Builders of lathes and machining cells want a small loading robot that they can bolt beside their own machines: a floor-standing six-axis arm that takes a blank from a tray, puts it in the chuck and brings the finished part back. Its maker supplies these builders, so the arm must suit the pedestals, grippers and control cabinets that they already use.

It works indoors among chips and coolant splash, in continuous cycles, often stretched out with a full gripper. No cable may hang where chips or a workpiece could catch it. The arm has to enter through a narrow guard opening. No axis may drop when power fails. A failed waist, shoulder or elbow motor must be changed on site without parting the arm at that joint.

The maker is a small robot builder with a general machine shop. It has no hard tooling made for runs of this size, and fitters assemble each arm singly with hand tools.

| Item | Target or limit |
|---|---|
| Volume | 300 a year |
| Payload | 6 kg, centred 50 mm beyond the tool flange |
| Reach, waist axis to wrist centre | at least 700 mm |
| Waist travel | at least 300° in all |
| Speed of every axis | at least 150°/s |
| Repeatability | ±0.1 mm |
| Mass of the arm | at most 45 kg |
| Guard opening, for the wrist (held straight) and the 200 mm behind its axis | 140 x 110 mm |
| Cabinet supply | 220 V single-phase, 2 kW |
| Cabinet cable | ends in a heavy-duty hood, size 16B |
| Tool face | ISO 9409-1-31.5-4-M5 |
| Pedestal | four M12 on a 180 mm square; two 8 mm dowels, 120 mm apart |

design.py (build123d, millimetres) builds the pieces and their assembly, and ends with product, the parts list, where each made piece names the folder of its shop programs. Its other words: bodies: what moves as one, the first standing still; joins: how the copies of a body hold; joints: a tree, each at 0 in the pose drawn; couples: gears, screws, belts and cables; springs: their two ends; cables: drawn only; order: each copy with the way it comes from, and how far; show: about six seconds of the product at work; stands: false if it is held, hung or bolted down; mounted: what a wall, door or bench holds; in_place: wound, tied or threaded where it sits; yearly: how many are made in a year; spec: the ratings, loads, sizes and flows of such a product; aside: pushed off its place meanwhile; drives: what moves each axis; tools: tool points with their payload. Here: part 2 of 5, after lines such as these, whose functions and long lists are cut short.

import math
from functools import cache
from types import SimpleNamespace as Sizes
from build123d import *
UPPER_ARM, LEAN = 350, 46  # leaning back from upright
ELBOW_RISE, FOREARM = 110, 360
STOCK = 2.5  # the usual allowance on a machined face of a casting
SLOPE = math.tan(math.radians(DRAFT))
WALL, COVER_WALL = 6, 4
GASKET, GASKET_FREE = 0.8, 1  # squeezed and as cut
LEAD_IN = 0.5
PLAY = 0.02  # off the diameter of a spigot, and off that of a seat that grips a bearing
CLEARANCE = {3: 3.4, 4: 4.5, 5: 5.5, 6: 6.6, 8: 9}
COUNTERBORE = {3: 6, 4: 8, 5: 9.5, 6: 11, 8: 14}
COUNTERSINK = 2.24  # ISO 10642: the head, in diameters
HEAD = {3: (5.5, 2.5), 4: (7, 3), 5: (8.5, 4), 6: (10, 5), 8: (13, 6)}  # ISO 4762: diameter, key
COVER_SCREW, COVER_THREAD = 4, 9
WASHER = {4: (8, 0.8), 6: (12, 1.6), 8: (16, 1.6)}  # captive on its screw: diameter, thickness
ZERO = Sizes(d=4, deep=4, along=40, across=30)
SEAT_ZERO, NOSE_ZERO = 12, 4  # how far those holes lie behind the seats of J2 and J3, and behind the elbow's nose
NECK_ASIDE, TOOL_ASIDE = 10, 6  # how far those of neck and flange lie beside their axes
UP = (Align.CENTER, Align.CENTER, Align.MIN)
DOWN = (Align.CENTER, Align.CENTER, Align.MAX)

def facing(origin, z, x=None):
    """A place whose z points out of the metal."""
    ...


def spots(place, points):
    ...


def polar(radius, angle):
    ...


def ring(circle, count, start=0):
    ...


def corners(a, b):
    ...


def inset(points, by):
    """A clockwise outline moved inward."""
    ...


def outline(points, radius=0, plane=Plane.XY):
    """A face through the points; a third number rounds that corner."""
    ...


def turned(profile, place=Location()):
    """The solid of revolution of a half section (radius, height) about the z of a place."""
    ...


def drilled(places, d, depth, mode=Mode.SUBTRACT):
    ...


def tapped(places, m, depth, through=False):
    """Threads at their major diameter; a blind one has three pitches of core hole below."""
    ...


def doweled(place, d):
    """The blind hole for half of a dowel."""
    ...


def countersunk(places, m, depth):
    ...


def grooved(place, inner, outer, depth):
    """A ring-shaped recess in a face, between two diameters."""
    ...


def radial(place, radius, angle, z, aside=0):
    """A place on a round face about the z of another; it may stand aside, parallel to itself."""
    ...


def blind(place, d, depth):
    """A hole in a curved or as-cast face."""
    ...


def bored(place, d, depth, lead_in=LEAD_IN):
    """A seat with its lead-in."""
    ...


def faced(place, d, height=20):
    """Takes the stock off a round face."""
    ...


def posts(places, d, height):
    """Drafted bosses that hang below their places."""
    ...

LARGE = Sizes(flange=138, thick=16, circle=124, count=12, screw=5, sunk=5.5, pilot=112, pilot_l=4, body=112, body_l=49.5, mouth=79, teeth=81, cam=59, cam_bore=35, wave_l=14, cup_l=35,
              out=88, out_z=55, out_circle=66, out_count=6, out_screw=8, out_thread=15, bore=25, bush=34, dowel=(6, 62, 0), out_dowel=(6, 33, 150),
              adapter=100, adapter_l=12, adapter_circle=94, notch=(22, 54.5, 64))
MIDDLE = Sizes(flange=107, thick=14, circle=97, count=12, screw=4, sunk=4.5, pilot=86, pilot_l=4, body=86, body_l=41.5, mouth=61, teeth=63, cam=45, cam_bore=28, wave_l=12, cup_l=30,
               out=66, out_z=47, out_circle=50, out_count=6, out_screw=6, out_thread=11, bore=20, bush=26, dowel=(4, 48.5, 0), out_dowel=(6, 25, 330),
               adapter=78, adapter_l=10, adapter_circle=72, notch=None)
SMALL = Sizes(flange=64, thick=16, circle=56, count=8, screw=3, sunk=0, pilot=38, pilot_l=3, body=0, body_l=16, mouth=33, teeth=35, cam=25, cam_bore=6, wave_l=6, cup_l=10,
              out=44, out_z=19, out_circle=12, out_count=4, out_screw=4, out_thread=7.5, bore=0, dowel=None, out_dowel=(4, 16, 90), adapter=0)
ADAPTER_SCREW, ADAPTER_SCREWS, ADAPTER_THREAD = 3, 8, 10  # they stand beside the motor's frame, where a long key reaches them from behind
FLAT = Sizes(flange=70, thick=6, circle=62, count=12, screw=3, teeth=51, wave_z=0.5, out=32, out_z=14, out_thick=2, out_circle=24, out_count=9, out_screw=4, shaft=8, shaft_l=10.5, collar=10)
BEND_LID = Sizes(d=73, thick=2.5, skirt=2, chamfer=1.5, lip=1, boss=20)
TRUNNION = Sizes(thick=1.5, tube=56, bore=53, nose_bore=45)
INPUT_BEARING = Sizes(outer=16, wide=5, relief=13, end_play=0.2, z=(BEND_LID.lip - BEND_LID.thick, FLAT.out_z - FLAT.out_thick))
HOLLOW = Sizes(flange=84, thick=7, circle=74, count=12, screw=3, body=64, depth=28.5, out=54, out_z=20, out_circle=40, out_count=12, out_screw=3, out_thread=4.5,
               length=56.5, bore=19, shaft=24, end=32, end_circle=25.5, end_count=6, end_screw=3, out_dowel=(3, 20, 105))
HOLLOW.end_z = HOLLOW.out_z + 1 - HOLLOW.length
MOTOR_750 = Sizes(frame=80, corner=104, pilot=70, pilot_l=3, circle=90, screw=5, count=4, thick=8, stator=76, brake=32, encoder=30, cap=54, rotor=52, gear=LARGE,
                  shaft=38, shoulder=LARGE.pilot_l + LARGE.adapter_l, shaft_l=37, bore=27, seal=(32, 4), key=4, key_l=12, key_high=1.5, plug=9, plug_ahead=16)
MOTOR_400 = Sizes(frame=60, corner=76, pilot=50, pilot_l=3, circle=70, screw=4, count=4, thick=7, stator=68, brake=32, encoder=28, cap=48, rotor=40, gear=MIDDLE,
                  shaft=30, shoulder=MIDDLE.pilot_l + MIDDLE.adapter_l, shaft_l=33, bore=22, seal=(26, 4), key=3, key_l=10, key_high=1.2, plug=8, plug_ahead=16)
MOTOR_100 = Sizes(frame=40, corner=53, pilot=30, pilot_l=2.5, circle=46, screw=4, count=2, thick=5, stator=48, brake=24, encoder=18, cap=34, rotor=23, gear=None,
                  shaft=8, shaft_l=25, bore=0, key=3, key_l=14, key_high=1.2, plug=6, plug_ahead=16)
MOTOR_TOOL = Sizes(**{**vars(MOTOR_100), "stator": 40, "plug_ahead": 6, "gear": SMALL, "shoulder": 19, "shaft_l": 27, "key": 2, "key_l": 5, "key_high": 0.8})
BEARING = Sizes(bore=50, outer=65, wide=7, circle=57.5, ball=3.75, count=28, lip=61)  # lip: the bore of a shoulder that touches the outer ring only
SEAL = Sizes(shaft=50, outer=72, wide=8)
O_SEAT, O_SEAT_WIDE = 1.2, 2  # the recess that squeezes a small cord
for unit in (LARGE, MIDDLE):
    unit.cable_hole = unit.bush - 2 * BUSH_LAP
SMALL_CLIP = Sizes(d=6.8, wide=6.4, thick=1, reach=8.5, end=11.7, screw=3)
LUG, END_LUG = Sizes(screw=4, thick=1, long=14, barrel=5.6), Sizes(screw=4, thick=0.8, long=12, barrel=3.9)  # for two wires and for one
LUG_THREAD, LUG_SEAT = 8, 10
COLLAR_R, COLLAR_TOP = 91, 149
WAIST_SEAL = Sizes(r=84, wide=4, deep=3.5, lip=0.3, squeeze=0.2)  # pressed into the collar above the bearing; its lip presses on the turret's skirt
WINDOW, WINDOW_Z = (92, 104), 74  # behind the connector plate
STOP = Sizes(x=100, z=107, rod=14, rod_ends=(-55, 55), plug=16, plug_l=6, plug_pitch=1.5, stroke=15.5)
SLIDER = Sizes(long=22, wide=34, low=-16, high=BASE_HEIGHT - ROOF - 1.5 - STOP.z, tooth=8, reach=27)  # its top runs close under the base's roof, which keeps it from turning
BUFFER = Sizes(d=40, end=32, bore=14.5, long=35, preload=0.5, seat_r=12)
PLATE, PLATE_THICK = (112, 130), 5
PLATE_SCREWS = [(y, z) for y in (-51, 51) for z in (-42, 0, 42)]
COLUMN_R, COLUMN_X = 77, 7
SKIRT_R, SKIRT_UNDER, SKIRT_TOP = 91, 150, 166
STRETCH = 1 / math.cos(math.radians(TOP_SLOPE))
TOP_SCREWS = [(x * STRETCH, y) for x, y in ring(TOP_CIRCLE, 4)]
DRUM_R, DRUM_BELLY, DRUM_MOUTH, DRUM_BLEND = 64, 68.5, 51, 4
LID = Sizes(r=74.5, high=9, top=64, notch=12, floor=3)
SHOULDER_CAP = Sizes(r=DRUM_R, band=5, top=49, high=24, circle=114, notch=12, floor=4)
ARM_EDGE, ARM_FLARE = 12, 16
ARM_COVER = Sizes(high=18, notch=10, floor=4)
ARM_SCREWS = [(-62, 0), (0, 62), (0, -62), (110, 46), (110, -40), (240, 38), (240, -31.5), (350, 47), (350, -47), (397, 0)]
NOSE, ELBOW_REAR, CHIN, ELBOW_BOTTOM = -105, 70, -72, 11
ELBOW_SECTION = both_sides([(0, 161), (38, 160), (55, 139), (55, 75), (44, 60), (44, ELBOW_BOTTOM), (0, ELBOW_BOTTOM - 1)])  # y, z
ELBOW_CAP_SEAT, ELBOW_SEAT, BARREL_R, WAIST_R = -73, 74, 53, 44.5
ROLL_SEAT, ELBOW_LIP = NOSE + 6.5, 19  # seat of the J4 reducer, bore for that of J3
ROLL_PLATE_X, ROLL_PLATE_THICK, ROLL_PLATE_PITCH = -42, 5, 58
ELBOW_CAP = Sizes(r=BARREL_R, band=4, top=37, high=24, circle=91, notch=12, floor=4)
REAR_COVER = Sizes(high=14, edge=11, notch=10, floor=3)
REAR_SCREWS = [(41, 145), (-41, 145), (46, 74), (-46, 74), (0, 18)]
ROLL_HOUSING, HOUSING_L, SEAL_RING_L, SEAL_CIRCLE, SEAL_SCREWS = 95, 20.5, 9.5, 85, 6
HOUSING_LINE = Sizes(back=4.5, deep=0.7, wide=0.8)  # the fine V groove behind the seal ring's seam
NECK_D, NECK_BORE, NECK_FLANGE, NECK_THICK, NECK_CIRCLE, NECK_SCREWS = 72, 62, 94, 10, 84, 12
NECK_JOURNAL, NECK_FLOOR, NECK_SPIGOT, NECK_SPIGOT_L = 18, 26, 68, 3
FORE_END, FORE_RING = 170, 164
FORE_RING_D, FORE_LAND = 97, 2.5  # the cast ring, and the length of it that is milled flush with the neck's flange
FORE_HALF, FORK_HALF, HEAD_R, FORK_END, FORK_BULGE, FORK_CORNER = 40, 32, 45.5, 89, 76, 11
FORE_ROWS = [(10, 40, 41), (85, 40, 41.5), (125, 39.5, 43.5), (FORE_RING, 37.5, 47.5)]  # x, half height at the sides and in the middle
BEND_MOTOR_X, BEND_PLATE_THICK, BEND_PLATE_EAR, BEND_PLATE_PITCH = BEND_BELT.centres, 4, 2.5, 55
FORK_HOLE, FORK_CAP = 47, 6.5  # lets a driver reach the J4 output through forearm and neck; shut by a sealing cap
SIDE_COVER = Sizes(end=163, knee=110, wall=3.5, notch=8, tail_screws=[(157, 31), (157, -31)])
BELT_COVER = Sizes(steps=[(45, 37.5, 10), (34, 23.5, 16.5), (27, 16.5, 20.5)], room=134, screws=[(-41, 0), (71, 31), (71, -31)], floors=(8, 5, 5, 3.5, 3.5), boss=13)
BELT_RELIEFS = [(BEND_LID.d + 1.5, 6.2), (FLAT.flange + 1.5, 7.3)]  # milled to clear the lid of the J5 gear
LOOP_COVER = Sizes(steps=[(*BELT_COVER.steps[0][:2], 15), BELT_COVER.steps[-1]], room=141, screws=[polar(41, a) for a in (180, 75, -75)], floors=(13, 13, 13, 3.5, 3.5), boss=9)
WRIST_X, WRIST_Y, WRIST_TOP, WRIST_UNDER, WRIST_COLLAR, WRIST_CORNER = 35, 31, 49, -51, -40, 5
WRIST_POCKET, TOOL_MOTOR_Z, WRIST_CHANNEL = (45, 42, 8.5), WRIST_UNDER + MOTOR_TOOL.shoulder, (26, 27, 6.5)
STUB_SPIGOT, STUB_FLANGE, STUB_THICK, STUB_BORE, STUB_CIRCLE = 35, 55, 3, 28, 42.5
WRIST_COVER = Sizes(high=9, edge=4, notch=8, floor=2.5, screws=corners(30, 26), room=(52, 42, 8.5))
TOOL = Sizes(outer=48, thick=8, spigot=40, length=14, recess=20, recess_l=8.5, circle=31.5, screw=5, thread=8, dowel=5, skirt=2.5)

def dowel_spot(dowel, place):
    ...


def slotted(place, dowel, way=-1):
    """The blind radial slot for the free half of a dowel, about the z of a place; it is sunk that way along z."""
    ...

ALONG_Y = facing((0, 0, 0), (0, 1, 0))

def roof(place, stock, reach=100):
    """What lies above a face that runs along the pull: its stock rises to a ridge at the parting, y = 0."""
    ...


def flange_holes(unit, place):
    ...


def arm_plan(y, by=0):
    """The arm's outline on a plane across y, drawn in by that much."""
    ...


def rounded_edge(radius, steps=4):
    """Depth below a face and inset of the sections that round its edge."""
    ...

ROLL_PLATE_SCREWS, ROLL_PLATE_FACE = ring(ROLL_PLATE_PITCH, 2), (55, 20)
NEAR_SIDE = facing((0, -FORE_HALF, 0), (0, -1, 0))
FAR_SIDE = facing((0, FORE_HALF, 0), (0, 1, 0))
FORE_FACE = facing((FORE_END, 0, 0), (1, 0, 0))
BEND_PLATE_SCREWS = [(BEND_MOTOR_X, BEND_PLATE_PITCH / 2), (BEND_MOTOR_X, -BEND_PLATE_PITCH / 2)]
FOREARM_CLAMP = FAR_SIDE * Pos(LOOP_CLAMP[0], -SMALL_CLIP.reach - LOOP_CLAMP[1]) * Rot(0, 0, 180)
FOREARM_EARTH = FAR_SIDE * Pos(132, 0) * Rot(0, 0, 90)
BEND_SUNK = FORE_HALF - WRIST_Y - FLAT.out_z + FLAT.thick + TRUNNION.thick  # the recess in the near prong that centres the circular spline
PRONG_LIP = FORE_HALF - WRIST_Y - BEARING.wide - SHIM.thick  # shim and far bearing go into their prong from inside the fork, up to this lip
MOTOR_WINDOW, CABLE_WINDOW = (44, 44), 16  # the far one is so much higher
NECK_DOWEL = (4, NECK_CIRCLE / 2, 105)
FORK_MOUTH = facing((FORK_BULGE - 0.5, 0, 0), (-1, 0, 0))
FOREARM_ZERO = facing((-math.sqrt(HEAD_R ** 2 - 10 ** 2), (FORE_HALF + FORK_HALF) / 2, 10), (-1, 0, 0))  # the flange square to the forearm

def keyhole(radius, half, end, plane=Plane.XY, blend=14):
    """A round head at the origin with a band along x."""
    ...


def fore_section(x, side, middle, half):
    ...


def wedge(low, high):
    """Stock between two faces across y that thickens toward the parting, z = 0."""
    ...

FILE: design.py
@cache
def forearm_outside():
    wide = FORE_HALF + 2 * STOCK
    with BuildPart() as forearm:
        loft([fore_section(*row, wide) for row in FORE_ROWS])
        extrude(keyhole(HEAD_R, FORE_ROWS[0][1] - 0.5, 45, Plane.XZ), amount=wide, both=True)
        add(wedge(-FORE_HALF - 1.5, FORE_HALF + 1.5), mode=Mode.INTERSECT)
        gap = [(-60, 50), (FORK_END + 6, 50), (FORK_BULGE + 0.7, 22, 12), (FORK_BULGE, 0), (FORK_BULGE + 0.7, -22, 12), (FORK_END + 6, -50), (-60, -50)]
        fork = Solid.extrude(outline(gap, plane=Plane.XZ.offset(FORK_HALF)), (0, 2 * FORK_HALF, 0))
        add(fork.cut(wedge(FORK_HALF - 1.5, 60), wedge(-60, 1.5 - FORK_HALF)), mode=Mode.SUBTRACT)
        add(turned([(0, 5), (FORE_RING_D / 2, 5), (FORE_RING_D / 2, FORE_RING - FORE_END - 1.5), (FORE_HALF - 1, FORE_RING - FORE_END - 3), (0, FORE_RING - FORE_END - 3)], FORE_FACE))
        add(roof(FORE_FACE, 1.5, 50), mode=Mode.SUBTRACT)
    return forearm.part


@cache
def forearm_room():
    """Room for the J5 motor, with a window in each side."""
    front, high, half = FORK_BULGE + 4.5, FORE_ROWS[1][1] - 5, FORE_HALF - 8
    with BuildPart() as room:
        chamber = [(front, 21), (front + 9, high), (FORE_END - 26, high), (FORE_END - 16, 22), (FORE_END - 16, -22), (FORE_END - 26, -high), (front + 9, -high), (front, -21)]
        extrude(outline(chamber, 3, Plane.XZ), amount=half, both=True)
        fillet(room.faces().filter_by(Axis.Y).edges(), 2.5)
        drilled([FORE_FACE * Pos(0, 0, 6)], NECK_SPIGOT - 2 * STOCK - 3, 36, Mode.ADD)
        for side, more in ((-1, 0), (1, CABLE_WINDOW)):
            with BuildSketch(Plane.XZ.offset(-side * (half - 4))):
                with Locations((BEND_MOTOR_X, 0)):
                    RectangleRounded(MOTOR_WINDOW[0], MOTOR_WINDOW[1] + more, 4)
            extrude(amount=-side * 18)
    return room.part


def make_forearm():
    with BuildPart() as forearm:
        add(forearm_outside())
        add(forearm_room(), mode=Mode.SUBTRACT)
        split(bisect_by=Plane(FORE_FACE), keep=Keep.BOTTOM)
        for side, cover in ((NEAR_SIDE, BELT_COVER), (FAR_SIDE, LOOP_COVER)):
            with Locations(side * Pos(FORE_RING, 0)):
                Box(240, 120, 10, align=(Align.MAX, Align.CENTER, Align.MIN), mode=Mode.SUBTRACT)
            tapped(spots(side, cover.screws), COVER_SCREW, FORE_HALF - FORK_HALF + 3, through=True)
            tapped(spots(side, SIDE_COVER.tail_screws), COVER_SCREW, 7)
        with BuildSketch():
            with Locations((FORK_BULGE - 0.5, 0)):
                RectangleRounded(140, 2 * FORK_HALF, FORK_CORNER, align=(Align.MAX, Align.CENTER))
        extrude(amount=50, both=True, mode=Mode.SUBTRACT)
        bored(NEAR_SIDE, FLAT.flange, BEND_SUNK)
        bored(NEAR_SIDE * Pos(0, 0, -BEND_SUNK), TRUNNION.tube, FORE_HALF - FORK_HALF - BEND_SUNK)
        bored(FAR_SIDE, BEARING.lip, PRONG_LIP)
        bored(facing((0, FORK_HALF, 0), (0, -1, 0)), BEARING.outer, FORE_HALF - FORK_HALF - PRONG_LIP)
        tapped(flange_holes(FLAT, NEAR_SIDE), FLAT.screw, FORE_HALF - FORK_HALF, through=True)
        tapped(spots(NEAR_SIDE, BEND_PLATE_SCREWS), 3, 9, through=True)
        tapped([FOREARM_EARTH], LUG.screw, FORE_HALF - FORK_HALF, through=True)
        tapped([FOREARM_CLAMP], SMALL_CLIP.screw, 7)
        blind(FOREARM_ZERO, ZERO.d, ZERO.deep)
        blind(FORK_MOUTH, FORK_HOLE, FORK_CAP + 1)
        grooved(FORE_FACE, NECK_FLANGE, FORE_RING_D + 2, FORE_LAND)
        bored(FORE_FACE, NECK_SPIGOT, NECK_SPIGOT_L + 1)
        tapped(spots(FORE_FACE, ring(NECK_CIRCLE, NECK_SCREWS)), 5, 8)
        doweled(dowel_spot(NECK_DOWEL, FORE_FACE), NECK_DOWEL[0])
    return forearm.part


# ================================================================ cast covers: the seat lies on z = 0, the crown above
def notch_way(point, centre=(0, 0)):
    return math.degrees(math.atan2(point[1] - centre[1], point[0] - centre[0]))


def cast_cover(outside, room, notches, width, reliefs=()):
    """A shell with a skimmed seat, and a notch and a hole for each screw: (x, y, floor, the way that it opens)."""
    with BuildPart() as cover:
        add(outside)
        add(room, mode=Mode.SUBTRACT)
        split(bisect_by=Plane.XY)
        for relief in reliefs:
            faced(Location(), *relief)
        for x, y, floor, way in notches:
            with BuildSketch(Plane.XY.offset(floor)):
                with Locations(Pos(x, y) * Rot(0, 0, way) * Pos(8, 0)):
                    SlotCenterToCenter(16, width)
            extrude(amount=30, mode=Mode.SUBTRACT)
        drilled([Pos(x, y, floor) for x, y, floor, way in notches], CLEARANCE[COVER_SCREW], 15)
    return cover.part


def with_bosses(room, notches, width, high):
    """A cover's room, less a boss behind each notch."""
    return room.cut(*posts([facing((x, y, -STOCK - 1), (0, 0, -1)) for x, y, floor, way in notches], width + 6, high + STOCK))


def cap_notches(cap):
    return [(*p, cap.floor, notch_way(p)) for p in ring(cap.circle, 4)]


def dome(cap, by, low):
    r, top, high = cap.r - by, cap.top - by / 2, cap.high - by
    with BuildSketch(Plane.XZ) as half:
        with BuildLine():
            Polyline((top, high), (0, high), (0, low), (r + 0.3, low), (r, cap.band))
            SagittaArc((r, cap.band), (top, high), -2)
        make_face()
    return Solid.revolve(half.sketch.face(), 360, Axis.Z)


def cap_bodies(cap):
    return dome(cap, 0, -STOCK), with_bosses(dome(cap, COVER_WALL + 0.5, -STOCK - 1), cap_notches(cap), cap.notch, cap.high)


def make_shoulder_cap():
    return cast_cover(*cap_bodies(SHOULDER_CAP), cap_notches(SHOULDER_CAP), SHOULDER_CAP.notch)


def make_elbow_cap():
    return cast_cover(*cap_bodies(ELBOW_CAP), cap_notches(ELBOW_CAP), ELBOW_CAP.notch)


LID_NOTCHES = [(*p, LID.floor, notch_way(p)) for p in TOP_SCREWS]


def oval(radius, z=0):
    with BuildSketch(Plane.XY.offset(z)) as shape:
        Ellipse(radius + COLUMN_R * (STRETCH - 1), radius)
    return shape.sketch.face()


def turret_cover_bodies():
    with BuildPart() as lid:
        loft([oval(LID.r + 0.3, -STOCK), oval(LID.r, LID.floor)], ruled=True)
        loft([oval(LID.r, LID.floor), oval(LID.r - 3.5, LID.high - 2.5), oval(LID.top + 2, LID.high)])
    with BuildPart() as room:
        loft([oval(LID.r - COVER_WALL, -STOCK - 1), oval(LID.r - COVER_WALL - 0.3, 1.5), oval(LID.top + 1, LID.high - COVER_WALL)], ruled=True)
    return lid.part, with_bosses(room.part, LID_NOTCHES, LID.notch, LID.high)


def make_turret_cover():
    return cast_cover(*turret_cover_bodies(), LID_NOTCHES, LID.notch)


def dish(section, high, edge, by=0):
    """A drafted shell body with a rounded crown; section(z, inset) gives its outline."""
    rows = [(high - by - depth + rounded_edge(edge)[0][0], by + inward + 0.3) for depth, inward in reversed(rounded_edge(edge))]
    skirt = Solid.make_loft([section(-STOCK - bool(by), by).outer_wire(), section(*rows[0]).outer_wire()], True)
    return skirt.fuse(Solid.make_loft([section(*row).outer_wire() for row in rows]))


REAR_NOTCHES = [(y, z, REAR_COVER.floor, way) for (y, z), way in zip(REAR_SCREWS, (40, 140, -20, 200, -90))]


def rear_section(z, by=0):
    return outline([(a, b, 3) for a, b in inset([p for p in ELBOW_SECTION if p[0]], by)], plane=Plane.XY.offset(z))


def elbow_cover_bodies():
    room = dish(rear_section, REAR_COVER.high, REAR_COVER.edge - COVER_WALL, COVER_WALL)
    return dish(rear_section, REAR_COVER.high, REAR_COVER.edge), with_bosses(room, REAR_NOTCHES, REAR_COVER.notch, REAR_COVER.high)


def make_elbow_cover():
    return cast_cover(*elbow_cover_bodies(), REAR_NOTCHES, REAR_COVER.notch)


ARM_NOTCHES = [(x, -z, ARM_COVER.floor, notch_way((x, -z), (min(max(x, 0), UPPER_ARM), 0))) for x, z in ARM_SCREWS]


def arm_cover_section(z, by=0):
    return ALONG_Y.inverse() * arm_plan(z, by)


def arm_cover_bodies():
    room = dish(arm_cover_section, ARM_COVER.high, ARM_EDGE - COVER_WALL, COVER_WALL)
    return dish(arm_cover_section, ARM_COVER.high, ARM_EDGE), with_bosses(room, ARM_NOTCHES, ARM_COVER.notch, ARM_COVER.high)


def make_arm_cover():
    return cast_cover(*arm_cover_bodies(), ARM_NOTCHES, ARM_COVER.notch)


def side_notches(cover):
    points = [*cover.screws, *SIDE_COVER.tail_screws]
    return [(x, y, floor, notch_way((x, y)) if x < HEAD_R else math.copysign(90, y)) for (x, y), floor in zip(points, cover.floors)]


def side_steps(cover, by):
    """A side cover's steps, each sloping down toward the neck; drawn in by its wall they give its room."""
    end = cover.room if by else SIDE_COVER.end
    steps, low = [], -STOCK - bool(by)
    for k, (radius, half, high) in enumerate(cover.steps):
        rows = [(low, 0), (high - 4, 0.4), (high - 1.2, 1.8), (high, 4.5)] if not k else [(low, -0.5), (high - 1, 1.2), (high, 2.5)]
        if by:
            rows = [(low, by), (high - by - 2, by + 0.6), (high - by, by + 2)] if not k else [(low, by - 0.5), (high - by, by + 1.5)]
        step = Solid.make_loft([keyhole(radius - i, half - i, end - k / 2 - (z - low) * SLOPE, Plane.XY.offset(z)).outer_wire() for z, i in rows], True)
        top, tail = (cover.steps[-1][2], 5.5) if k else (high, 4.5)
        slope = Plane((SIDE_COVER.knee, 0, top - by), z_dir=(top - tail, 0, SIDE_COVER.end - SIDE_COVER.knee))
        steps.append(split(step, slope, Keep.BOTTOM, mode=Mode.PRIVATE))
        low = (high - 1 if k else tail - 0.5) - by
    return steps[0].fuse(*steps[1:])


def side_cover_bodies(cover):
    return side_steps(cover, 0), with_bosses(side_steps(cover, SIDE_COVER.wall), side_notches(cover)[:3], cover.boss - 6, cover.steps[0][2])


def make_forearm_cover():
    return cast_cover(*side_cover_bodies(BELT_COVER), side_notches(BELT_COVER), SIDE_COVER.notch, BELT_RELIEFS)


def make_loop_cover():
    return cast_cover(*side_cover_bodies(LOOP_COVER), side_notches(LOOP_COVER), SIDE_COVER.notch)


# ================================================================ turned pieces: each is its half section (radius, z), then its holes
C = LEAD_IN


def adapter_profile(unit, motor):
    """z = 0 is the reducer's seat; the motor sits on the face below."""
    face, low, out, bore, spigot = -unit.pilot_l, -unit.pilot_l - unit.adapter_l, unit.adapter / 2, motor.pilot / 2, (unit.mouth - PLAY) / 2
    return [(bore + C, low), (out - C, low), (out, low + C), (out, face - C), (out - C, face), (spigot, face), (spigot, face + 2.5 - C), (spigot - C, face + 2.5), (bore, face + 2.5), (bore, low + C)]


def motor_holes(motor, place):
    return spots(place, ring(motor.circle, motor.count, 45))


def adapter_back(unit):
    return facing((0, 0, -unit.pilot_l - unit.adapter_l), (0, 0, -1), (0, 1, 0))


O_GROOVE = (2.8, 1.6)  # wide, deep


def motor_o_ring(motor):
    """The bore of the O-ring under a motor's face."""
    return motor.pilot + 4


def adapter_spots(unit):
    return ring(unit.adapter_circle, ADAPTER_SCREWS, 180 / ADAPTER_SCREWS)


def adapter_screws(unit):
    """A screw goes into each of the reducer's holes but the one under the notch."""
    return spots(adapter_back(unit), [p for p in adapter_spots(unit) if not unit.notch or math.dist(p, polar(*unit.notch[1:])) > unit.notch[0] / 2])


def adapter(unit, motor):
    groove = motor_o_ring(motor) - 0.6
    with BuildPart() as plate:
        add(turned(adapter_profile(unit, motor)))
        grooved(adapter_back(unit), groove, groove + 2 * O_GROOVE[0], O_GROOVE[1])
        drilled(adapter_screws(unit), CLEARANCE[ADAPTER_SCREW], unit.adapter_l)
        if unit.notch:
            drilled([dowel_spot(unit.notch, adapter_back(unit))], unit.notch[0], unit.adapter_l)
        tapped(motor_holes(motor, adapter_back(unit)), motor.screw, unit.adapter_l, through=True)
    return plate.part


def make_large_motor_adapter():
    return adapter(LARGE, MOTOR_750)


def make_elbow_motor_adapter():
    return adapter(MIDDLE, MOTOR_400)


# J4 housing: z = 0 bears on the reducer's flange; the seat of the bearing is inside
HOUSING_LIP = BEARING.lip / 2
HOUSING_FLOAT = 0.15  # on each side of the bearing's outer ring, which slides in its seat, so that the reducer alone sets the neck's place
HOUSING_SEAT = HOUSING_L - BEARING.wide - 2 * HOUSING_FLOAT
HOUSING_PROFILE = [(HOLLOW.body / 2 + C, 0), (ROLL_HOUSING / 2 - 1, 0), (ROLL_HOUSING / 2, 1), (ROLL_HOUSING / 2, HOUSING_L - C), (ROLL_HOUSING / 2 - C, HOUSING_L),
                   (BEARING.outer / 2 + C, HOUSING_L), (BEARING.outer / 2, HOUSING_L - C), (BEARING.outer / 2, HOUSING_SEAT), (HOUSING_LIP, HOUSING_SEAT),
                   (HOUSING_LIP, HOUSING_L - BEARING.wide - 1.2), (HOLLOW.body / 2, HOUSING_L - BEARING.wide - 1.2), (HOLLOW.body / 2, C)]
HOUSING_BOLTS, HOUSING_SUNK = spots(Pos(0, 0, HOUSING_L), ring(HOLLOW.circle, HOLLOW.count)), 4.5
SEAL_SPOTS = ring(SEAL_CIRCLE, SEAL_SCREWS, 15)

def make_roll_housing():
    r, z, half = ROLL_HOUSING / 2, HOUSING_L - HOUSING_LINE.back, HOUSING_LINE.wide / 2
    with BuildPart() as housing:
        add(turned(HOUSING_PROFILE))
        add(turned([(r - HOUSING_LINE.deep, z), (r, z - half), (r, z + half)]), mode=Mode.SUBTRACT)
        drilled(HOUSING_BOLTS, CLEARANCE[HOLLOW.screw], HOUSING_L)
        drilled(HOUSING_BOLTS, COUNTERBORE[HOLLOW.screw], HOUSING_SUNK)
        tapped(spots(Pos(0, 0, HOUSING_L), SEAL_SPOTS), 4, 9)
    return housing.part


SEAL_RING_PROFILE = [(HOUSING_LIP, 0), (ROLL_HOUSING / 2 - C, 0), (ROLL_HOUSING / 2, C), (ROLL_HOUSING / 2, SEAL_RING_L - 1), (ROLL_HOUSING / 2 - 1, SEAL_RING_L),
                     (SEAL.outer / 2 + 0.3, SEAL_RING_L), (SEAL.outer / 2, SEAL_RING_L - 1), (SEAL.outer / 2, SEAL_RING_L - SEAL.wide), (HOUSING_LIP, SEAL_RING_L - SEAL.wide)]


def make_seal_ring():
    with BuildPart() as seal_ring:
        add(turned(SEAL_RING_PROFILE))
        drilled(spots(Pos(0, 0, SEAL_RING_L), SEAL_SPOTS), CLEARANCE[4], SEAL_RING_L)
    return seal_ring.part


# Neck: z = 0 bears on the J4 output
NECK_L = FOREARM + ROLL_SEAT - HOLLOW.out_z - FORE_END
SLEEVE, SLEEVE_BORE, SLEEVE_L, SLEEVE_COLLAR, SLEEVE_THICK, SLEEVE_CIRCLE = 18, 14, 97, 33, 3, 25.5
TONGUE = 40  # half a shell beyond the sleeve's collar; the cables are tied to it, so that J4's twist ends there
JOURNAL = (BEARING.bore + 0.01) / 2  # ground, k5
NECK_PROFILE = [(HOLLOW.shaft / 2 + 1, 0), (JOURNAL - 0.6, 0), (JOURNAL, 1.5), (JOURNAL, NECK_JOURNAL), (NECK_D / 2 - C, NECK_JOURNAL), (NECK_D / 2, NECK_JOURNAL + C),
                (NECK_D / 2, NECK_L - NECK_THICK), (NECK_FLANGE / 2 - C, NECK_L - NECK_THICK), (NECK_FLANGE / 2, NECK_L - NECK_THICK + C), (NECK_FLANGE / 2, NECK_L - C), (NECK_FLANGE / 2 - C, NECK_L),
                ((NECK_SPIGOT - PLAY) / 2, NECK_L), ((NECK_SPIGOT - PLAY) / 2, NECK_L + NECK_SPIGOT_L - C), (NECK_SPIGOT / 2 - C, NECK_L + NECK_SPIGOT_L), (NECK_BORE / 2, NECK_L + NECK_SPIGOT_L),
                (NECK_BORE / 2, NECK_FLOOR), (SLEEVE / 2 + C, NECK_FLOOR), (SLEEVE / 2, NECK_FLOOR - C), (SLEEVE / 2, 2), (HOLLOW.shaft / 2 + 1, 2)]
NECK_BOLTS = spots(Pos(0, 0, NECK_FLOOR), ring(HOLLOW.out_circle, HOLLOW.out_count))
SLEEVE_BOLTS = spots(Pos(0, 0, NECK_FLOOR), ring(SLEEVE_CIRCLE, 2, 15))
NECK_DOWELS = [(dowel_spot(HOLLOW.out_dowel, Location()) * Rot(180, 0, 0), HOLLOW.out_dowel[0]), (dowel_spot(NECK_DOWEL, Pos(0, 0, NECK_L) * Rot(180, 0, 0)) * Rot(180, 0, 0), NECK_DOWEL[0])]
NECK_ZERO = radial(Location(), NECK_D / 2, 90, ROLL_SEAT - NOSE - NOSE_ZERO + ZERO.along - HOLLOW.out_z, NECK_ASIDE)
FLANGE_BOLTS = spots(facing((0, 0, NECK_L - NECK_THICK), (0, 0, -1)), ring(NECK_CIRCLE, NECK_SCREWS))


def make_neck():
    with BuildPart() as neck:
        add(turned(NECK_PROFILE))
        drilled(NECK_BOLTS, CLEARANCE[HOLLOW.out_screw], NECK_FLOOR)
        drilled(FLANGE_BOLTS, CLEARANCE[5], NECK_THICK)
        tapped(SLEEVE_BOLTS, 3, 6.5)
        for place, d in NECK_DOWELS:
            doweled(place, d)
        blind(NECK_ZERO, ZERO.d, ZERO.deep)
    return neck.part


# Cable sleeve of J4: z = 0 is the underside of its collar
SLEEVE_FIT = (SLEEVE - 0.1) / 2
SLEEVE_PROFILE = [(SLEEVE_BORE / 2 + C, -SLEEVE_L), (SLEEVE_FIT - C, -SLEEVE_L), (SLEEVE_FIT - 0.2, 1 - SLEEVE_L), (SLEEVE_FIT - 0.2, 2 - NECK_FLOOR), (SLEEVE_FIT, 3 - NECK_FLOOR), (SLEEVE_FIT, 0),
                  (SLEEVE_COLLAR / 2, 0), (SLEEVE_COLLAR / 2, SLEEVE_THICK), (SLEEVE / 2, SLEEVE_THICK), (SLEEVE / 2, SLEEVE_THICK + TONGUE - C), (SLEEVE / 2 - C, SLEEVE_THICK + TONGUE),
                  (SLEEVE_BORE / 2, SLEEVE_THICK + TONGUE), (SLEEVE_BORE / 2, C - SLEEVE_L)]
TONGUE_ROOT = SLEEVE_THICK + 10
SLEEVE_HOLES = [Pos(0, 0, SLEEVE_THICK - NECK_FLOOR) * bolt for bolt in SLEEVE_BOLTS]


def make_cable_sleeve():
    with BuildPart() as sleeve:
        add(turned(SLEEVE_PROFILE))
        drilled(SLEEVE_HOLES, CLEARANCE[3], SLEEVE_THICK)
        with Locations((0, 0, TONGUE_ROOT)):
            Box(SLEEVE, SLEEVE, TONGUE, align=(Align.MIN, Align.CENTER, Align.MIN), mode=Mode.SUBTRACT)
    return sleeve.part


# J5 stub: z = 0 bears on the wrist body
STUB_L = BEARING.wide + STUB_THICK
STUB_PROFILE = [(STUB_BORE / 2 + 1, -2), ((STUB_SPIGOT - PLAY) / 2 - C, -2), ((STUB_SPIGOT - PLAY) / 2, C - 2), ((STUB_SPIGOT - PLAY) / 2, 0), (JOURNAL - C, 0), (JOURNAL, C), (JOURNAL, BEARING.wide),
                (STUB_FLANGE / 2, BEARING.wide), (STUB_FLANGE / 2, STUB_L - C), (STUB_FLANGE / 2 - C, STUB_L), (STUB_BORE / 2 + 1, STUB_L), (STUB_BORE / 2, STUB_L - 1), (STUB_BORE / 2, -1)]
STUB_SPOTS, DRUM_SPOTS = ring(STUB_CIRCLE, 4, 45), ring(38.5, 2)


def make_stub_shaft():
    with BuildPart() as stub:
        add(turned(STUB_PROFILE))
        drilled(spots(Pos(0, 0, STUB_L), STUB_SPOTS), CLEARANCE[3], STUB_L)
        drilled(spots(Pos(0, 0, STUB_L), STUB_SPOTS), COUNTERBORE[3], STUB_THICK)
        tapped(spots(Pos(0, 0, STUB_L), DRUM_SPOTS), 3, STUB_L, through=True)
    return stub.part


# Trunnion and lid of the J5 gear, with the circular spline clamped between them: z = 0 is the spline's outer face
# The trunnion reaches round the flexspline into the wrist and carries the near bearing, so the gear takes torque only. Their faces are closed with flange sealant.
TRUNNION_NOSE, TRUNNION_SHOULDER = (BEARING.bore - PLAY) / 2, FLAT.out_z + 1  # ground, g6
TRUNNION_BACK, TRUNNION_END = FLAT.thick + TRUNNION.thick, TRUNNION_SHOULDER + BEARING.wide - 0.3
TRUNNION_PROFILE = [(TRUNNION.bore / 2 + C, FLAT.thick), (FLAT.flange / 2 - 0.2, FLAT.thick), (FLAT.flange / 2 - 0.2, TRUNNION_BACK), ((TRUNNION.tube - PLAY) / 2, TRUNNION_BACK),
                    ((TRUNNION.tube - PLAY) / 2, TRUNNION_SHOULDER - C), (TRUNNION.tube / 2 - C, TRUNNION_SHOULDER), (TRUNNION_NOSE, TRUNNION_SHOULDER), (TRUNNION_NOSE, TRUNNION_END - C),
                    (TRUNNION_NOSE - C, TRUNNION_END), (TRUNNION.nose_bore / 2 + C, TRUNNION_END), (TRUNNION.nose_bore / 2, TRUNNION_END - C),
                    (TRUNNION.nose_bore / 2, TRUNNION_SHOULDER - TRUNNION.thick), (TRUNNION.bore / 2, TRUNNION_SHOULDER - TRUNNION.thick), (TRUNNION.bore / 2, FLAT.thick + C)]
TRUNNION_FACE = facing((0, 0, FLAT.thick), (0, 0, -1))
BEND_LID_FACE, BEND_LID_TOP = facing((0, 0, -BEND_LID.thick), (0, 0, -1)), INPUT_BEARING.z[0] + INPUT_BEARING.wide


def make_bend_trunnion():
    with BuildPart() as trunnion:
        add(turned(TRUNNION_PROFILE))
        drilled(flange_holes(FLAT, TRUNNION_FACE), CLEARANCE[FLAT.screw], TRUNNION.thick)
    return trunnion.part


def make_bend_lid():
    rim, low, skirt, boss = BEND_LID.d / 2, -BEND_LID.thick, FLAT.flange / 2, BEND_LID.boss / 2
    with BuildPart() as lid:
        add(turned([(0, low), (rim - BEND_LID.chamfer, low), (rim, low + BEND_LID.chamfer), (rim, BEND_LID.skirt), (skirt + C, BEND_LID.skirt), (skirt, BEND_LID.skirt - C), (skirt, 0),
                    (boss, 0), (boss, BEND_LID_TOP), (0, BEND_LID_TOP)]))
        bored(Pos(0, 0, BEND_LID_TOP), INPUT_BEARING.outer, INPUT_BEARING.wide)
        drilled([BEND_LID_FACE], INPUT_BEARING.relief, BEND_LID.lip)
        countersunk(flange_holes(FLAT, BEND_LID_FACE), FLAT.screw, BEND_LID.thick)
    return lid.part


# Tool flange: z = 0 bears on the J6 output
TOOL_PROFILE = [(0, 0), (SMALL.out / 2 + PLAY, 0), (SMALL.out / 2 + PLAY, 0.3 - TOOL.skirt), (SMALL.out / 2 + 0.3, -TOOL.skirt), (TOOL.outer / 2, -TOOL.skirt), (TOOL.outer / 2, TOOL.thick - 1), (TOOL.outer / 2 - 1, TOOL.thick),
                (TOOL.spigot / 2, TOOL.thick), (TOOL.spigot / 2, TOOL.length - C), (TOOL.spigot / 2 - C, TOOL.length), (TOOL.recess / 2 + C, TOOL.length), (TOOL.recess / 2, TOOL.length - C),
                (TOOL.recess / 2, TOOL.length - TOOL.recess_l), (0, TOOL.length - TOOL.recess_l)]
TOOL_FACE = Pos(0, 0, TOOL.length)
TOOL_BOLTS = spots(Pos(0, 0, TOOL.length - TOOL.recess_l), ring(SMALL.out_circle, SMALL.out_count))
TOOL_DOWEL = dowel_spot(SMALL.out_dowel, Location()) * Rot(180, 0, 0)
TOOL_ZERO = radial(Location(), TOOL.outer / 2, 180, TOOL.thick / 2, -TOOL_ASIDE)


def make_tool_flange():
    with BuildPart() as flange:
        add(turned(TOOL_PROFILE))
        drilled(TOOL_BOLTS, CLEARANCE[SMALL.out_screw], TOOL.length)
        tapped(spots(TOOL_FACE, ring(TOOL.circle, 4, 45)), TOOL.screw, TOOL.thread)
        drilled(spots(TOOL_FACE, ring(TOOL.circle, 1)), TOOL.dowel, TOOL.length)
        doweled(TOOL_DOWEL, SMALL.out_dowel[0])
        blind(TOOL_ZERO, ZERO.d, ZERO.deep)
    return flange.part


# Tubes that keep the harness off the spinning motor shafts. Each is ground, hard-chromed (900 HV) and polished for the shaft's lip seal, and bonded into the reducer's output.
# Its ends lie in two acetal bushes, one in the output and one in the encoder's cap, which carry it and give the cables a round mouth.
# The link shuts in the first. The second is held by the tip of a screw in its groove; the screw is tightened on its head, and the motor's maker taps the cap for it.
TUBE_WALL, TUBE_GROUND = 1, 0.1  # ground off the diameter
BUSH = Sizes(long=8, mouth=3, tight=0.08, play=0.2, end_play=0.3)
BUSH_SCREW = Sizes(m=3, long=12, play=0.2, tip_gap=0.5, angle=180)


def motor_back(unit, motor):
    return unit.pilot_l + unit.adapter_l + motor.stator + motor.brake + motor.encoder


def tube_length(unit, motor):
    return unit.out_z + motor_back(unit, motor) - BUSH.long - BUSH.end_play


def cable_tube(unit, motor):
    """z = 0 bears on the shoulder of the output's bush."""
    with BuildPart() as tube:
        Cylinder((unit.bore - TUBE_GROUND) / 2, tube_length(unit, motor), align=DOWN)
        chamfer(tube.edges().filter_by(GeomType.CIRCLE), C)
        Hole(unit.bore / 2 - TUBE_WALL)
    return tube.part


def bush_profile(unit):
    """z = 0 is the mouth; its lip covers the tube's edge."""
    out, seat, lip, low = (unit.bush + BUSH.tight) / 2, (unit.bore - TUBE_GROUND + BUSH.play) / 2, unit.bore / 2 - TUBE_WALL - 0.2, -BUSH.long
    return [(out, 0), (out, low + C), (out - C, low), (seat + C, low), (seat, low + C), (seat, low / 2), (lip, low / 2), (lip, 0, BUSH.mouth)]


def bush_groove(motor):
    """The diameter of its floor, and its width."""
    return motor.cap - 2 * (BUSH_SCREW.long + BUSH_SCREW.tip_gap), BUSH_SCREW.m + BUSH_SCREW.play


def bush_screw(motor):
    return radial(Location(), motor.cap / 2, BUSH_SCREW.angle, BUSH.long / 2 - motor.stator - motor.brake - motor.encoder)


def tube_bush(unit, motor):
    floor, wide = bush_groove(motor)
    with BuildPart() as bush:
        add(turned(bush_profile(unit)))
        grooved(Pos(0, 0, (wide - BUSH.long) / 2), floor, unit.bush + 1, wide)
    return bush.part


def make_large_tube_bush():
    return tube_bush(LARGE, MOTOR_750)


def make_elbow_tube_bush():
    return tube_bush(MIDDLE, MOTOR_400)


def make_large_cable_tube():
    return cable_tube(LARGE, MOTOR_750)


def make_elbow_cable_tube():
    return cable_tube(MIDDLE, MOTOR_400)


# ================================================================ milled pieces
WRIST_NEAR = facing((0, -WRIST_Y, 0), (0, -1, 0))
WRIST_FAR = facing((0, WRIST_Y, 0), (0, 1, 0))
TOOL_UNIT = facing((0, 0, WRIST_UNDER), (0, 0, -1))
TOOL_MOTOR = facing((0, 0, TOOL_MOTOR_Z), (0, 0, -1), (0, 1, 0))
TOOL_MOTOR_HOLES = motor_holes(MOTOR_TOOL, TOOL_MOTOR * Pos(0, 0, MOTOR_TOOL.shoulder))
# The near bearing sits in a groove round the island that the J5 flexspline is screwed to: inner and outer diameter and depth of seat and relief
BEND_SEAT = (TRUNNION.nose_bore - 1, BEARING.outer - PLAY, TRUNNION_SHOULDER + BEARING.wide - FLAT.out_z)
BEND_RELIEF = (BEND_SEAT[0], BEARING.lip, BEND_SEAT[2] + 0.3)
BEND_SPOTS = ring(FLAT.out_circle, FLAT.out_count)
BEARING_RELIEF = (STUB_FLANGE, BEARING.outer + 2, 0.5)  # inner and outer diameter, depth
LUG_RECESS = (16, 6.5)  # long, deep
WRIST_EARTH = Pos(-27, -4, WRIST_TOP - LUG_RECESS[1]) * Rot(0, 0, 56)
TOOL_O_RINGS = (SMALL.pilot - 2 * O_SEAT_WIDE, MOTOR_TOOL.pilot)  # bores of the rings at J6's reducer and motor
WRIST_ZEROS = [facing((-WRIST_X, FOREARM_ZERO.position.Y - ZERO.along, FOREARM_ZERO.position.Z - ZERO.across), (-1, 0, 0)),
               facing((-WRIST_X, ZERO.across - TOOL_ASIDE, WRIST_UNDER - SMALL.out_z - TOOL.thick / 2 + ZERO.along), (-1, 0, 0))]


def make_wrist_body():
    with BuildPart() as wrist:
        with BuildSketch(Plane.XY.offset(WRIST_COLLAR)):
            RectangleRounded(2 * WRIST_X, 2 * WRIST_Y, WRIST_CORNER)
        extrude(amount=WRIST_TOP - WRIST_COLLAR)
        with BuildSketch(Plane.XY.offset(WRIST_UNDER)):
            Circle(SMALL.flange / 2 + 0.5)
            Rectangle(2 * WRIST_X, 2 * WRIST_Y, mode=Mode.INTERSECT)
        extrude(amount=WRIST_COLLAR - WRIST_UNDER)
        with BuildSketch(Plane.XY.offset(TOOL_MOTOR_Z)):  # the J6 motor stands in here
            RectangleRounded(*WRIST_POCKET)
        extrude(amount=WRIST_TOP - TOOL_MOTOR_Z, mode=Mode.SUBTRACT)
        with BuildSketch():  # channel for its plugs and cables
            RectangleRounded(*WRIST_CHANNEL, align=(Align.CENTER, Align.MIN))
        extrude(amount=WRIST_TOP, mode=Mode.SUBTRACT)
        with BuildSketch(WRIST_EARTH):
            SlotCenterPoint((LUG_RECESS[0] / 2, 0), (0, 0), LUG_SEAT)
        extrude(amount=LUG_RECESS[1], mode=Mode.SUBTRACT)
        tapped([WRIST_EARTH], LUG.screw, LUG_THREAD)
        bored(TOOL_UNIT, SMALL.pilot, SMALL.pilot_l + O_SEAT)
        drilled([Pos(0, 0, TOOL_MOTOR_Z)], MOTOR_TOOL.pilot + 4, O_SEAT)
        drilled([TOOL_UNIT], MOTOR_TOOL.pilot, TOOL_MOTOR_Z - WRIST_UNDER)
        tapped(flange_holes(SMALL, TOOL_UNIT), SMALL.screw, 10.5)
        tapped(TOOL_MOTOR_HOLES, MOTOR_TOOL.screw, TOOL_MOTOR_Z - WRIST_UNDER, through=True)
        island, seat, deep = BEND_SEAT[0] / 2, BEND_SEAT[1] / 2, BEND_SEAT[2]
        add(turned([(island, 0), (seat + C, 0), (seat, -C), (seat, -deep), (island, -deep)], WRIST_NEAR), mode=Mode.SUBTRACT)
        grooved(WRIST_NEAR, *BEND_RELIEF)
        bored(WRIST_NEAR, INPUT_BEARING.outer, INPUT_BEARING.wide - FLAT.out_thick)
        drilled([WRIST_NEAR], INPUT_BEARING.relief, INPUT_BEARING.wide - FLAT.out_thick + 0.5)
        tapped(spots(WRIST_NEAR, BEND_SPOTS), FLAT.out_screw, WRIST_Y - WRIST_POCKET[1] / 2, through=True)
        bored(WRIST_FAR, STUB_SPIGOT, WRIST_Y - WRIST_POCKET[1] / 2 + 1)
        grooved(WRIST_FAR, *BEARING_RELIEF)
        tapped(spots(WRIST_FAR, STUB_SPOTS), 3, WRIST_Y - WRIST_POCKET[1] / 2, through=True)
        tapped(spots(Pos(0, 0, WRIST_TOP), WRIST_COVER.screws), 3, 8)
        drilled(WRIST_ZEROS, ZERO.d, ZERO.deep)
    return wrist.part


def make_wrist_cover():
    cover = WRIST_COVER
    with BuildPart() as lid:
        with BuildSketch():
            RectangleRounded(2 * WRIST_X, 2 * WRIST_Y, WRIST_CORNER)
        extrude(amount=cover.high)
        fillet(lid.edges().group_by(Axis.Z)[-1], cover.edge)
        with BuildSketch():
            RectangleRounded(*cover.room)
        extrude(amount=cover.high - COVER_WALL, mode=Mode.SUBTRACT)
        with BuildSketch(Plane.XY.offset(cover.floor)):
            with Locations(*((x + math.copysign(cover.notch / 2, x), y + math.copysign(cover.notch / 2, y)) for x, y in cover.screws)):
                RectangleRounded(2 * cover.notch, 2 * cover.notch, cover.notch / 2)
        extrude(amount=cover.high, mode=Mode.SUBTRACT)
        drilled(spots(Pos(0, 0, cover.floor), cover.screws), CLEARANCE[3], cover.floor)
    return lid.part


# Slider of the J1 stop: z = 0 is the rod's axis, which runs along y
SLIDER_BORE, TOOTH_ROOT = STOP.rod + 0.2, 3
TOOTH_BEVEL = 8  # keeps the tooth off the turret when the slider tips against the roof


def make_stop_slider():
    half, long, tooth = SLIDER.wide / 2, SLIDER.long / 2, SLIDER.tooth / 2
    side = [(half, long, 0), (-half, long, 0), (-half, tooth, TOOTH_ROOT), (-SLIDER.reach, tooth, 0)]
    with BuildPart() as slider:
        extrude(outline([*side, *((x, -y, r) for x, y, r in reversed(side))], plane=Plane.XY.offset(SLIDER.low)), amount=SLIDER.high - SLIDER.low, dir=(0, 0, 1))
        corner = [(-SLIDER.reach, SLIDER.high - TOOTH_BEVEL), (TOOTH_BEVEL - SLIDER.reach, SLIDER.high), (-SLIDER.reach, SLIDER.high)]
        extrude(outline(corner, plane=Plane.XZ), amount=long, both=True, mode=Mode.SUBTRACT)
        bored(facing((0, long, 0), (0, 1, 0)), SLIDER_BORE, SLIDER.long)
    return slider.part


# Motor plates: the motor's face lies on z = 0 and its shaft points to +z; the slots let it slide to tighten the belt
SLIDE, EAR_STEP = 3, 8
ROLL_PLATE_SHAPE = [(-21, 21, 5), (21, 21, 5), (21, 7.5), (35, 7.5, 7), (35, -7.5, 7), (21, -7.5), (21, -21, 5), (-21, -21, 5), (-21, -7.5), (-35, -7.5, 7), (-35, 7.5, 7), (-21, 7.5)]
BEND_PLATE_SHAPE = [(-20.5, 20.5, 3), (-7, 20.5), (-7, 31, 3), (7, 31, 3), (7, 20.5), (20.5, 20.5, 3), (20.5, -20.5, 3), (7, -20.5), (7, -31, 3), (-7, -31, 3), (-7, -20.5), (-20.5, -20.5, 3)]


def motor_plate(shape, thick, ear, slots, screw, turn):
    """The motor sits on it with its plugs upward; the ears are cut down where the screws' heads want room."""
    with BuildPart() as plate:
        extrude(outline(shape, 3.5), amount=thick, dir=(0, 0, 1))
        drilled([Pos(0, 0, thick)], MOTOR_100.pilot, thick)
        tapped(motor_holes(MOTOR_100, Pos(0, 0, thick) * Rot(0, 0, 90)), MOTOR_100.screw, thick, through=True)
        with BuildSketch():
            with Locations(*slots):
                SlotCenterToCenter(SLIDE, CLEARANCE[screw], rotation=turn)
        extrude(amount=thick, mode=Mode.SUBTRACT)
        if ear < thick:
            with Locations(*((x, y, ear) for x, y in slots)):
                Box(30, EAR_STEP, thick, align=UP, mode=Mode.SUBTRACT)
    return plate.part


BEND_PLATE_SLOTS = [(0, y) for x, y in BEND_PLATE_SCREWS]


def make_roll_motor_plate():
    return motor_plate(ROLL_PLATE_SHAPE, ROLL_PLATE_THICK, ROLL_PLATE_THICK, ROLL_PLATE_SCREWS, 5, 90)


def make_bend_motor_plate():
    return motor_plate(BEND_PLATE_SHAPE, BEND_PLATE_THICK, BEND_PLATE_EAR, BEND_PLATE_SLOTS, 3, 0)


# ================================================================ sheet
# Connector plate: x across the base, y up. Cut-out and screws of a heavy-duty bulkhead housing, size 16B.
MAIN_PLUG = Sizes(x=10, flange=(43, 114), thick=5, body=(36, 94), high=29, back=12, cut=(35, 86), screws=corners(16, 51.5))
SERVICE, SERVICE_HOLE, EARTH = (-33, -22), 16.2, (-26, 18)
BOARD, BOARD_THICK, BOARD_Y, BOARD_HOLES, BOARD_GAP = (84, 54), 1.6, 5, corners(38, 13), 25  # clear of the J1 stop's swollen damper
ENCODER_SOCKETS = [(13.2 * (k - 2.5), 4.5 - BOARD[1] / 2) for k in range(6)]
CELL_HOLDER, HOLDER_PEGS = (0, -2), [(-23.2, 6), (23.2, -6)]
HEADER, BACKUP = (-MAIN_PLUG.x, 12), (26, 14)  # on the side of the board that faces the plate
BOARD_SPOTS = [(x, y + BOARD_Y) for x, y in BOARD_HOLES]


def connector_plate_face():
    with BuildSketch() as plate:
        RectangleRounded(*PLATE, 4)
        with Locations((MAIN_PLUG.x, 0)):
            RectangleRounded(*MAIN_PLUG.cut, 2, mode=Mode.SUBTRACT)
        with Locations(SERVICE):
            Circle(SERVICE_HOLE / 2, mode=Mode.SUBTRACT)
    return plate.sketch.face()


PLATE_HOLES = [(spots(Pos(0, 0, PLATE_THICK), points), CLEARANCE[m]) for points, m in ((PLATE_SCREWS, COVER_SCREW), (BOARD_SPOTS, 3))]
PLATE_THREADS = spots(Pos(0, 0, PLATE_THICK), [EARTH, *((MAIN_PLUG.x + x, y) for x, y in MAIN_PLUG.screws)])


def make_connector_plate():
    with BuildPart() as plate:
        extrude(connector_plate_face(), amount=PLATE_THICK)
        for places, d in PLATE_HOLES:
            drilled(places, d, PLATE_THICK)
        tapped(PLATE_THREADS, 4, PLATE_THICK, through=True)
    return plate.part


def make_encoder_board():
    with BuildPart() as board:
        Box(*BOARD, BOARD_THICK, align=UP)
        drilled(spots(Pos(0, 0, BOARD_THICK), BOARD_HOLES), 3.2, BOARD_THICK)
        drilled(spots(Pos(*CELL_HOLDER, BOARD_THICK), HOLDER_PEGS), 2.6, BOARD_THICK)
    return board.part


def gasket(outer, inner, holes, screw=COVER_SCREW):
    """A nitrile gasket, drawn at its free thickness about the gap that it fills."""
    with BuildPart() as sheet:
        with BuildSketch():
            add(outer)
            add(inner, mode=Mode.SUBTRACT)
            with Locations(*holes):
                Circle(screw + 0.2)
            add(outer, mode=Mode.INTERSECT)
            with Locations(*holes):
                Circle(CLEARANCE[screw] / 2, mode=Mode.SUBTRACT)
        extrude(amount=GASKET_FREE)
    return sheet.part


def disc(radius):
    return Face(Wire.make_circle(radius))


def box_face(wide, high, radius):
    return outline(corners(wide / 2, high / 2), radius)


def make_shoulder_gasket():
    return gasket(disc(DRUM_R - 0.5), disc(DRUM_R - 5), ring(SHOULDER_CAP.circle, 4))


def make_elbow_gasket():
    return gasket(disc(BARREL_R - 0.5), disc(BARREL_R - 4.5), ring(ELBOW_CAP.circle, 4))


def make_turret_gasket():
    return gasket(oval(LID.r), oval(LID.r - 4.5), TOP_SCREWS)


def make_rear_gasket():
    return gasket(rear_section(0, 0.3), rear_section(0, 4.8), REAR_SCREWS)


def make_arm_gasket():
    return gasket(arm_cover_section(0, 0.8), arm_cover_section(0, 5.3), [notch[:2] for notch in ARM_NOTCHES])


def side_gasket(cover):
    radius, half, high = cover.steps[0]
    return gasket(keyhole(radius - 0.3, half - 0.3, SIDE_COVER.end - 0.5), keyhole(radius - SIDE_COVER.wall, half - SIDE_COVER.wall, cover.room), [*cover.screws, *SIDE_COVER.tail_screws])


def make_forearm_gasket():
    return side_gasket(BELT_COVER)


def make_loop_gasket():
    return side_gasket(LOOP_COVER)


def make_wrist_gasket():
    return gasket(box_face(2 * WRIST_X - 0.5, 2 * WRIST_Y - 0.5, WRIST_CORNER), box_face(*WRIST_COVER.room), WRIST_COVER.screws, 3)


def make_plate_gasket():
    return gasket(box_face(*PLATE, 4), box_face(*WINDOW, 10), PLATE_SCREWS)


# The grip that takes the pull off the plugs of J6: wedged into the wrist's channel, with a slit hole for each cable
GRIP = Sizes(z=18, thick=5, squeeze=0.3, slit=1.2)
POWER_D, ENCODER_D, EARTH_D, FLEX_D = (6, 6, 5, 4, 4, 4), 3.5, 3, 3.2  # the cables' diameters; the last is that of J6's two beyond the elbow
WRIST_LANES = [(-3.5, 23, FLEX_D), (3.5, 23, FLEX_D), (-9, 22.6, EARTH_D)]  # x, y, diameter


def make_cable_grip():
    with BuildPart() as grip:
        with BuildSketch():
            RectangleRounded(*WRIST_CHANNEL, align=(Align.CENTER, Align.MIN))
            Rectangle(2 * WRIST_X, MOTOR_TOOL.frame - 2 * GRIP.squeeze, mode=Mode.SUBTRACT)
            for x, y, d in WRIST_LANES:
                with Locations((x, y)):
                    Circle((d - GRIP.squeeze) / 2, mode=Mode.SUBTRACT)
                    Rectangle(GRIP.slit, d + 2, align=(Align.CENTER, Align.MAX), mode=Mode.SUBTRACT)
        extrude(amount=GRIP.thick)
    return grip.part


# The drum on the J5 stub that J6's cables wind on, side by side. At the anchor, an angle from +x toward the wrist's top, a curved slot leads them into the stub
LOOP_DRUM = Sizes(d=48, thick=10, anchor=160, bend=11, slot=FLEX_D + 0.2)
DRUM_HOLES = spots(Pos(0, 0, LOOP_DRUM.thick), DRUM_SPOTS)


def loop_drum_face():
    drum = LOOP_DRUM
    with BuildSketch() as plan:
        Circle(drum.d / 2)
        Circle(STUB_BORE / 2, mode=Mode.SUBTRACT)
        with BuildLine(mode=Mode.PRIVATE):
            way = CenterArc(polar(drum.d / 2 - drum.bend + 0.05, -drum.anchor), drum.bend + drum.slot / 2, -drum.anchor - 30, drum.anchor + 30)
        SlotArc(way, drum.slot, mode=Mode.SUBTRACT)
    return plan.sketch.face()


def make_loop_drum():
    with BuildPart() as drum:
        extrude(loop_drum_face(), amount=LOOP_DRUM.thick)
        countersunk(DRUM_HOLES, 3, LOOP_DRUM.thick)
    return drum.part


# ================================================================ bought parts, modelled to their sizes
@cache
def make_screw(m, length):
    """ISO 4762; the head bears on z = 0."""
    head, key = HEAD[m]
    with BuildPart() as screw:
        add(turned([(0, -length), (m / 2, -length), (m / 2, 0), (head / 2, 0), (head / 2, 0.9 * m), (head / 2 - 0.1 * m, m), (0, m)]))
        with BuildSketch(Plane.XY.offset(m)):
            RegularPolygon(key / 2, 6, major_radius=False)
        extrude(amount=-0.55 * m, mode=Mode.SUBTRACT)
    return screw.part


def make_washer_screw(m, length):
    """ISO 4762 with a captive washer, which bears on z = 0."""
    d, thick = WASHER[m]
    with BuildPart() as screw:
        add(Pos(0, 0, thick) * make_screw(m, length))
        Cylinder(d / 2, thick, align=UP)
    return screw.part


def make_countersunk_screw(m, length):
    """ISO 10642; the head is flush with z = 0."""
    head = COUNTERSINK * m / 2
    with BuildPart() as screw:
        add(turned([(0, -length), (m / 2, -length), (m / 2, m / 2 - head), (head, 0), (0, 0)]))
        with BuildSketch():
            RegularPolygon(m / 3, 6, major_radius=False)
        extrude(amount=-0.44 * m, mode=Mode.SUBTRACT)
    return screw.part


def make_pin(d, length):
    """A dowel or a ground rod, standing on z = 0."""
    with BuildPart() as pin:
        Cylinder(d / 2, length, align=UP)
        chamfer(pin.edges().filter_by(GeomType.CIRCLE), d / 12)
    return pin.part


def make_ring(outer, bore, length):
    """A small sealed bearing, or a shim."""
    with BuildPart() as part:
        Cylinder(outer / 2, length, align=UP)
        Hole(bore / 2)
    return part.part

def make_stop_buffer():
    """A barrel of elastomer; it is drawn without its hollow."""
    bore, end = BUFFER.bore / 2, BUFFER.end / 2
    with BuildPart() as buffer:
        with BuildSketch(Plane.XZ):
            with BuildLine():
                Polyline((end, 0), (bore, 0), (bore, BUFFER.long), (end, BUFFER.long))
                ThreePointArc((end, BUFFER.long), (BUFFER.d / 2, BUFFER.long / 2), (end, 0))
            make_face()
        revolve(axis=Axis.Z)
    return buffer.part


def make_sealing_cap(d, deep):
    """A steel cup in a rubber coat; its closed side is z = 0."""
    with BuildPart() as cap:
        add(turned([(0, 0), (d / 2 - C, 0), (d / 2, -C), (d / 2, 1 - deep), (d / 2 - C, -deep), (d / 2 - 2, -deep), (d / 2 - 2, -1.5), (0, -1.5)]))
    return cap.part


def make_lip_seal(shaft, outer, wide):
    """Its lip points to +z, toward the grease."""
    r = shaft / 2
    with BuildPart() as seal:
        add(turned([(r + 0.6, -wide), (outer / 2, -wide), (outer / 2, 0), (outer / 2 - 1, 0), (outer / 2 - 1, 1 - wide), (r + 1.3, 1 - wide), (r + 0.9, -0.3), (r + 0.3, -0.3), (r - 0.15, -1)]))
    return seal.part


def make_waist_seal():
    r, out, low, top = WAIST_SEAL.r, WAIST_SEAL.r + WAIST_SEAL.wide, -WAIST_SEAL.deep, SKIRT_UNDER - COLLAR_TOP + WAIST_SEAL.lip
    outer = out + WAIST_SEAL.squeeze
    with BuildPart() as seal:
        add(turned([(r, low), (outer, low), (outer, -1), (r + 1.2, -1), (out, top - 0.6), (out - 0.3, top), (r, -0.5)]))
    return seal.part


def make_set_screw(m, length):
    with BuildPart() as screw:
        Cylinder(m / 2, length, align=DOWN)
        with BuildSketch():
            RegularPolygon(m / 4, 6, major_radius=False)
        extrude(amount=-0.4 * length, mode=Mode.SUBTRACT)
    return screw.part


def out_holes(unit):
    return spots(Pos(0, 0, unit.out_z), ring(unit.out_circle, unit.out_count))


def adapter_holes(unit):
    return spots(facing((0, 0, -unit.pilot_l), (0, 0, -1)), adapter_spots(unit))


def make_reducer_case(unit):
    """Circular spline and the outer race of the output bearing."""
    body, cup, mouth, step = unit.body / 2, unit.teeth / 2 + 0.3, unit.mouth / 2, unit.cup_l - 0.5
    inside = [(unit.out / 2 + 0.4, unit.body_l), (unit.out / 2 + 0.4, step), (cup, step)]
    back = [(cup, -0.3), (mouth, -0.3), (mouth, -unit.pilot_l), (unit.pilot / 2 - C, -unit.pilot_l), (unit.pilot / 2, C - unit.pilot_l), (unit.pilot / 2, 0)]
    barrel = [(body, unit.thick), (body, unit.body_l - C), (body - C, unit.body_l)] if body else []
    with BuildPart() as case:
        add(turned([*back, (unit.flange / 2 - C, 0), (unit.flange / 2, C), (unit.flange / 2, unit.thick - C), (unit.flange / 2 - C, unit.thick), *barrel, *inside]))
        drilled(flange_holes(unit, Pos(0, 0, unit.thick)), CLEARANCE[unit.screw], unit.thick)
        if unit.adapter:
            drilled(flange_holes(unit, Pos(0, 0, unit.thick)), COUNTERBORE[unit.screw], unit.sunk)
            drilled(adapter_holes(unit), ADAPTER_SCREW, ADAPTER_THREAD)
            faced(Pos(0, 0, -unit.pilot_l), unit.mouth + 2 * O_SEAT_WIDE, O_SEAT)
            slotted(Location(), unit.dowel, way=1)
    return case.part


def make_reducer_output(unit):
    """Flexspline cup and output flange; the fine teeth are drawn smooth."""
    bore, cup, out = unit.bore / 2, unit.teeth / 2, (unit.out - PLAY) / 2
    with BuildPart() as output:
        add(turned([(cup - 1, 0), (cup, 0), (cup, unit.cup_l), (out, unit.cup_l), (out, unit.out_z - C), (out - C, unit.out_z), (bore, unit.out_z), (bore, unit.cup_l - 1), (cup - 1, unit.cup_l - 1)]))
        output_holes(unit)
        if unit.bore:
            drilled([Pos(0, 0, unit.out_z)], unit.bush, BUSH.long)
    return output.part


def output_holes(unit):
    drilled(out_holes(unit), unit.out_screw, unit.out_thread)
    slotted(Pos(0, 0, unit.out_z), unit.out_dowel)


def shaft_key(motor, shaft, end, length):
    """The key on the side +x of a shaft, from a height downward."""
    with Locations((0, 0, end)):
        Box(shaft / 2 + motor.key_high, motor.key, length, align=(Align.MIN, Align.CENTER, Align.MAX))


def keyed_bore(motor, shaft):
    Cylinder(shaft / 2, 60, mode=Mode.SUBTRACT)
    Box(shaft / 2 + motor.key_high + 0.2, motor.key, 60, align=(Align.MIN, Align.CENTER, Align.CENTER), mode=Mode.SUBTRACT)


def make_wave_generator(motor):
    """The cam, and round it the narrower flexible bearing, drawn as a plain ring."""
    unit = motor.gear
    with BuildPart() as wave:
        Cylinder(unit.cam / 2, unit.wave_l, align=UP)
        with Locations((0, 0, unit.wave_l / 2)):
            Cylinder(unit.teeth / 2 - 1.3, unit.wave_l - 1)
        keyed_bore(motor, unit.cam_bore)
    return wave.part


def make_flat_spline():
    with BuildPart() as spline:
        Cylinder((FLAT.flange - PLAY) / 2, FLAT.thick, align=UP)
        Hole(FLAT.teeth / 2 + 0.3)
        drilled(flange_holes(FLAT, Pos(0, 0, FLAT.thick)), CLEARANCE[FLAT.screw], FLAT.thick)
    return spline.part
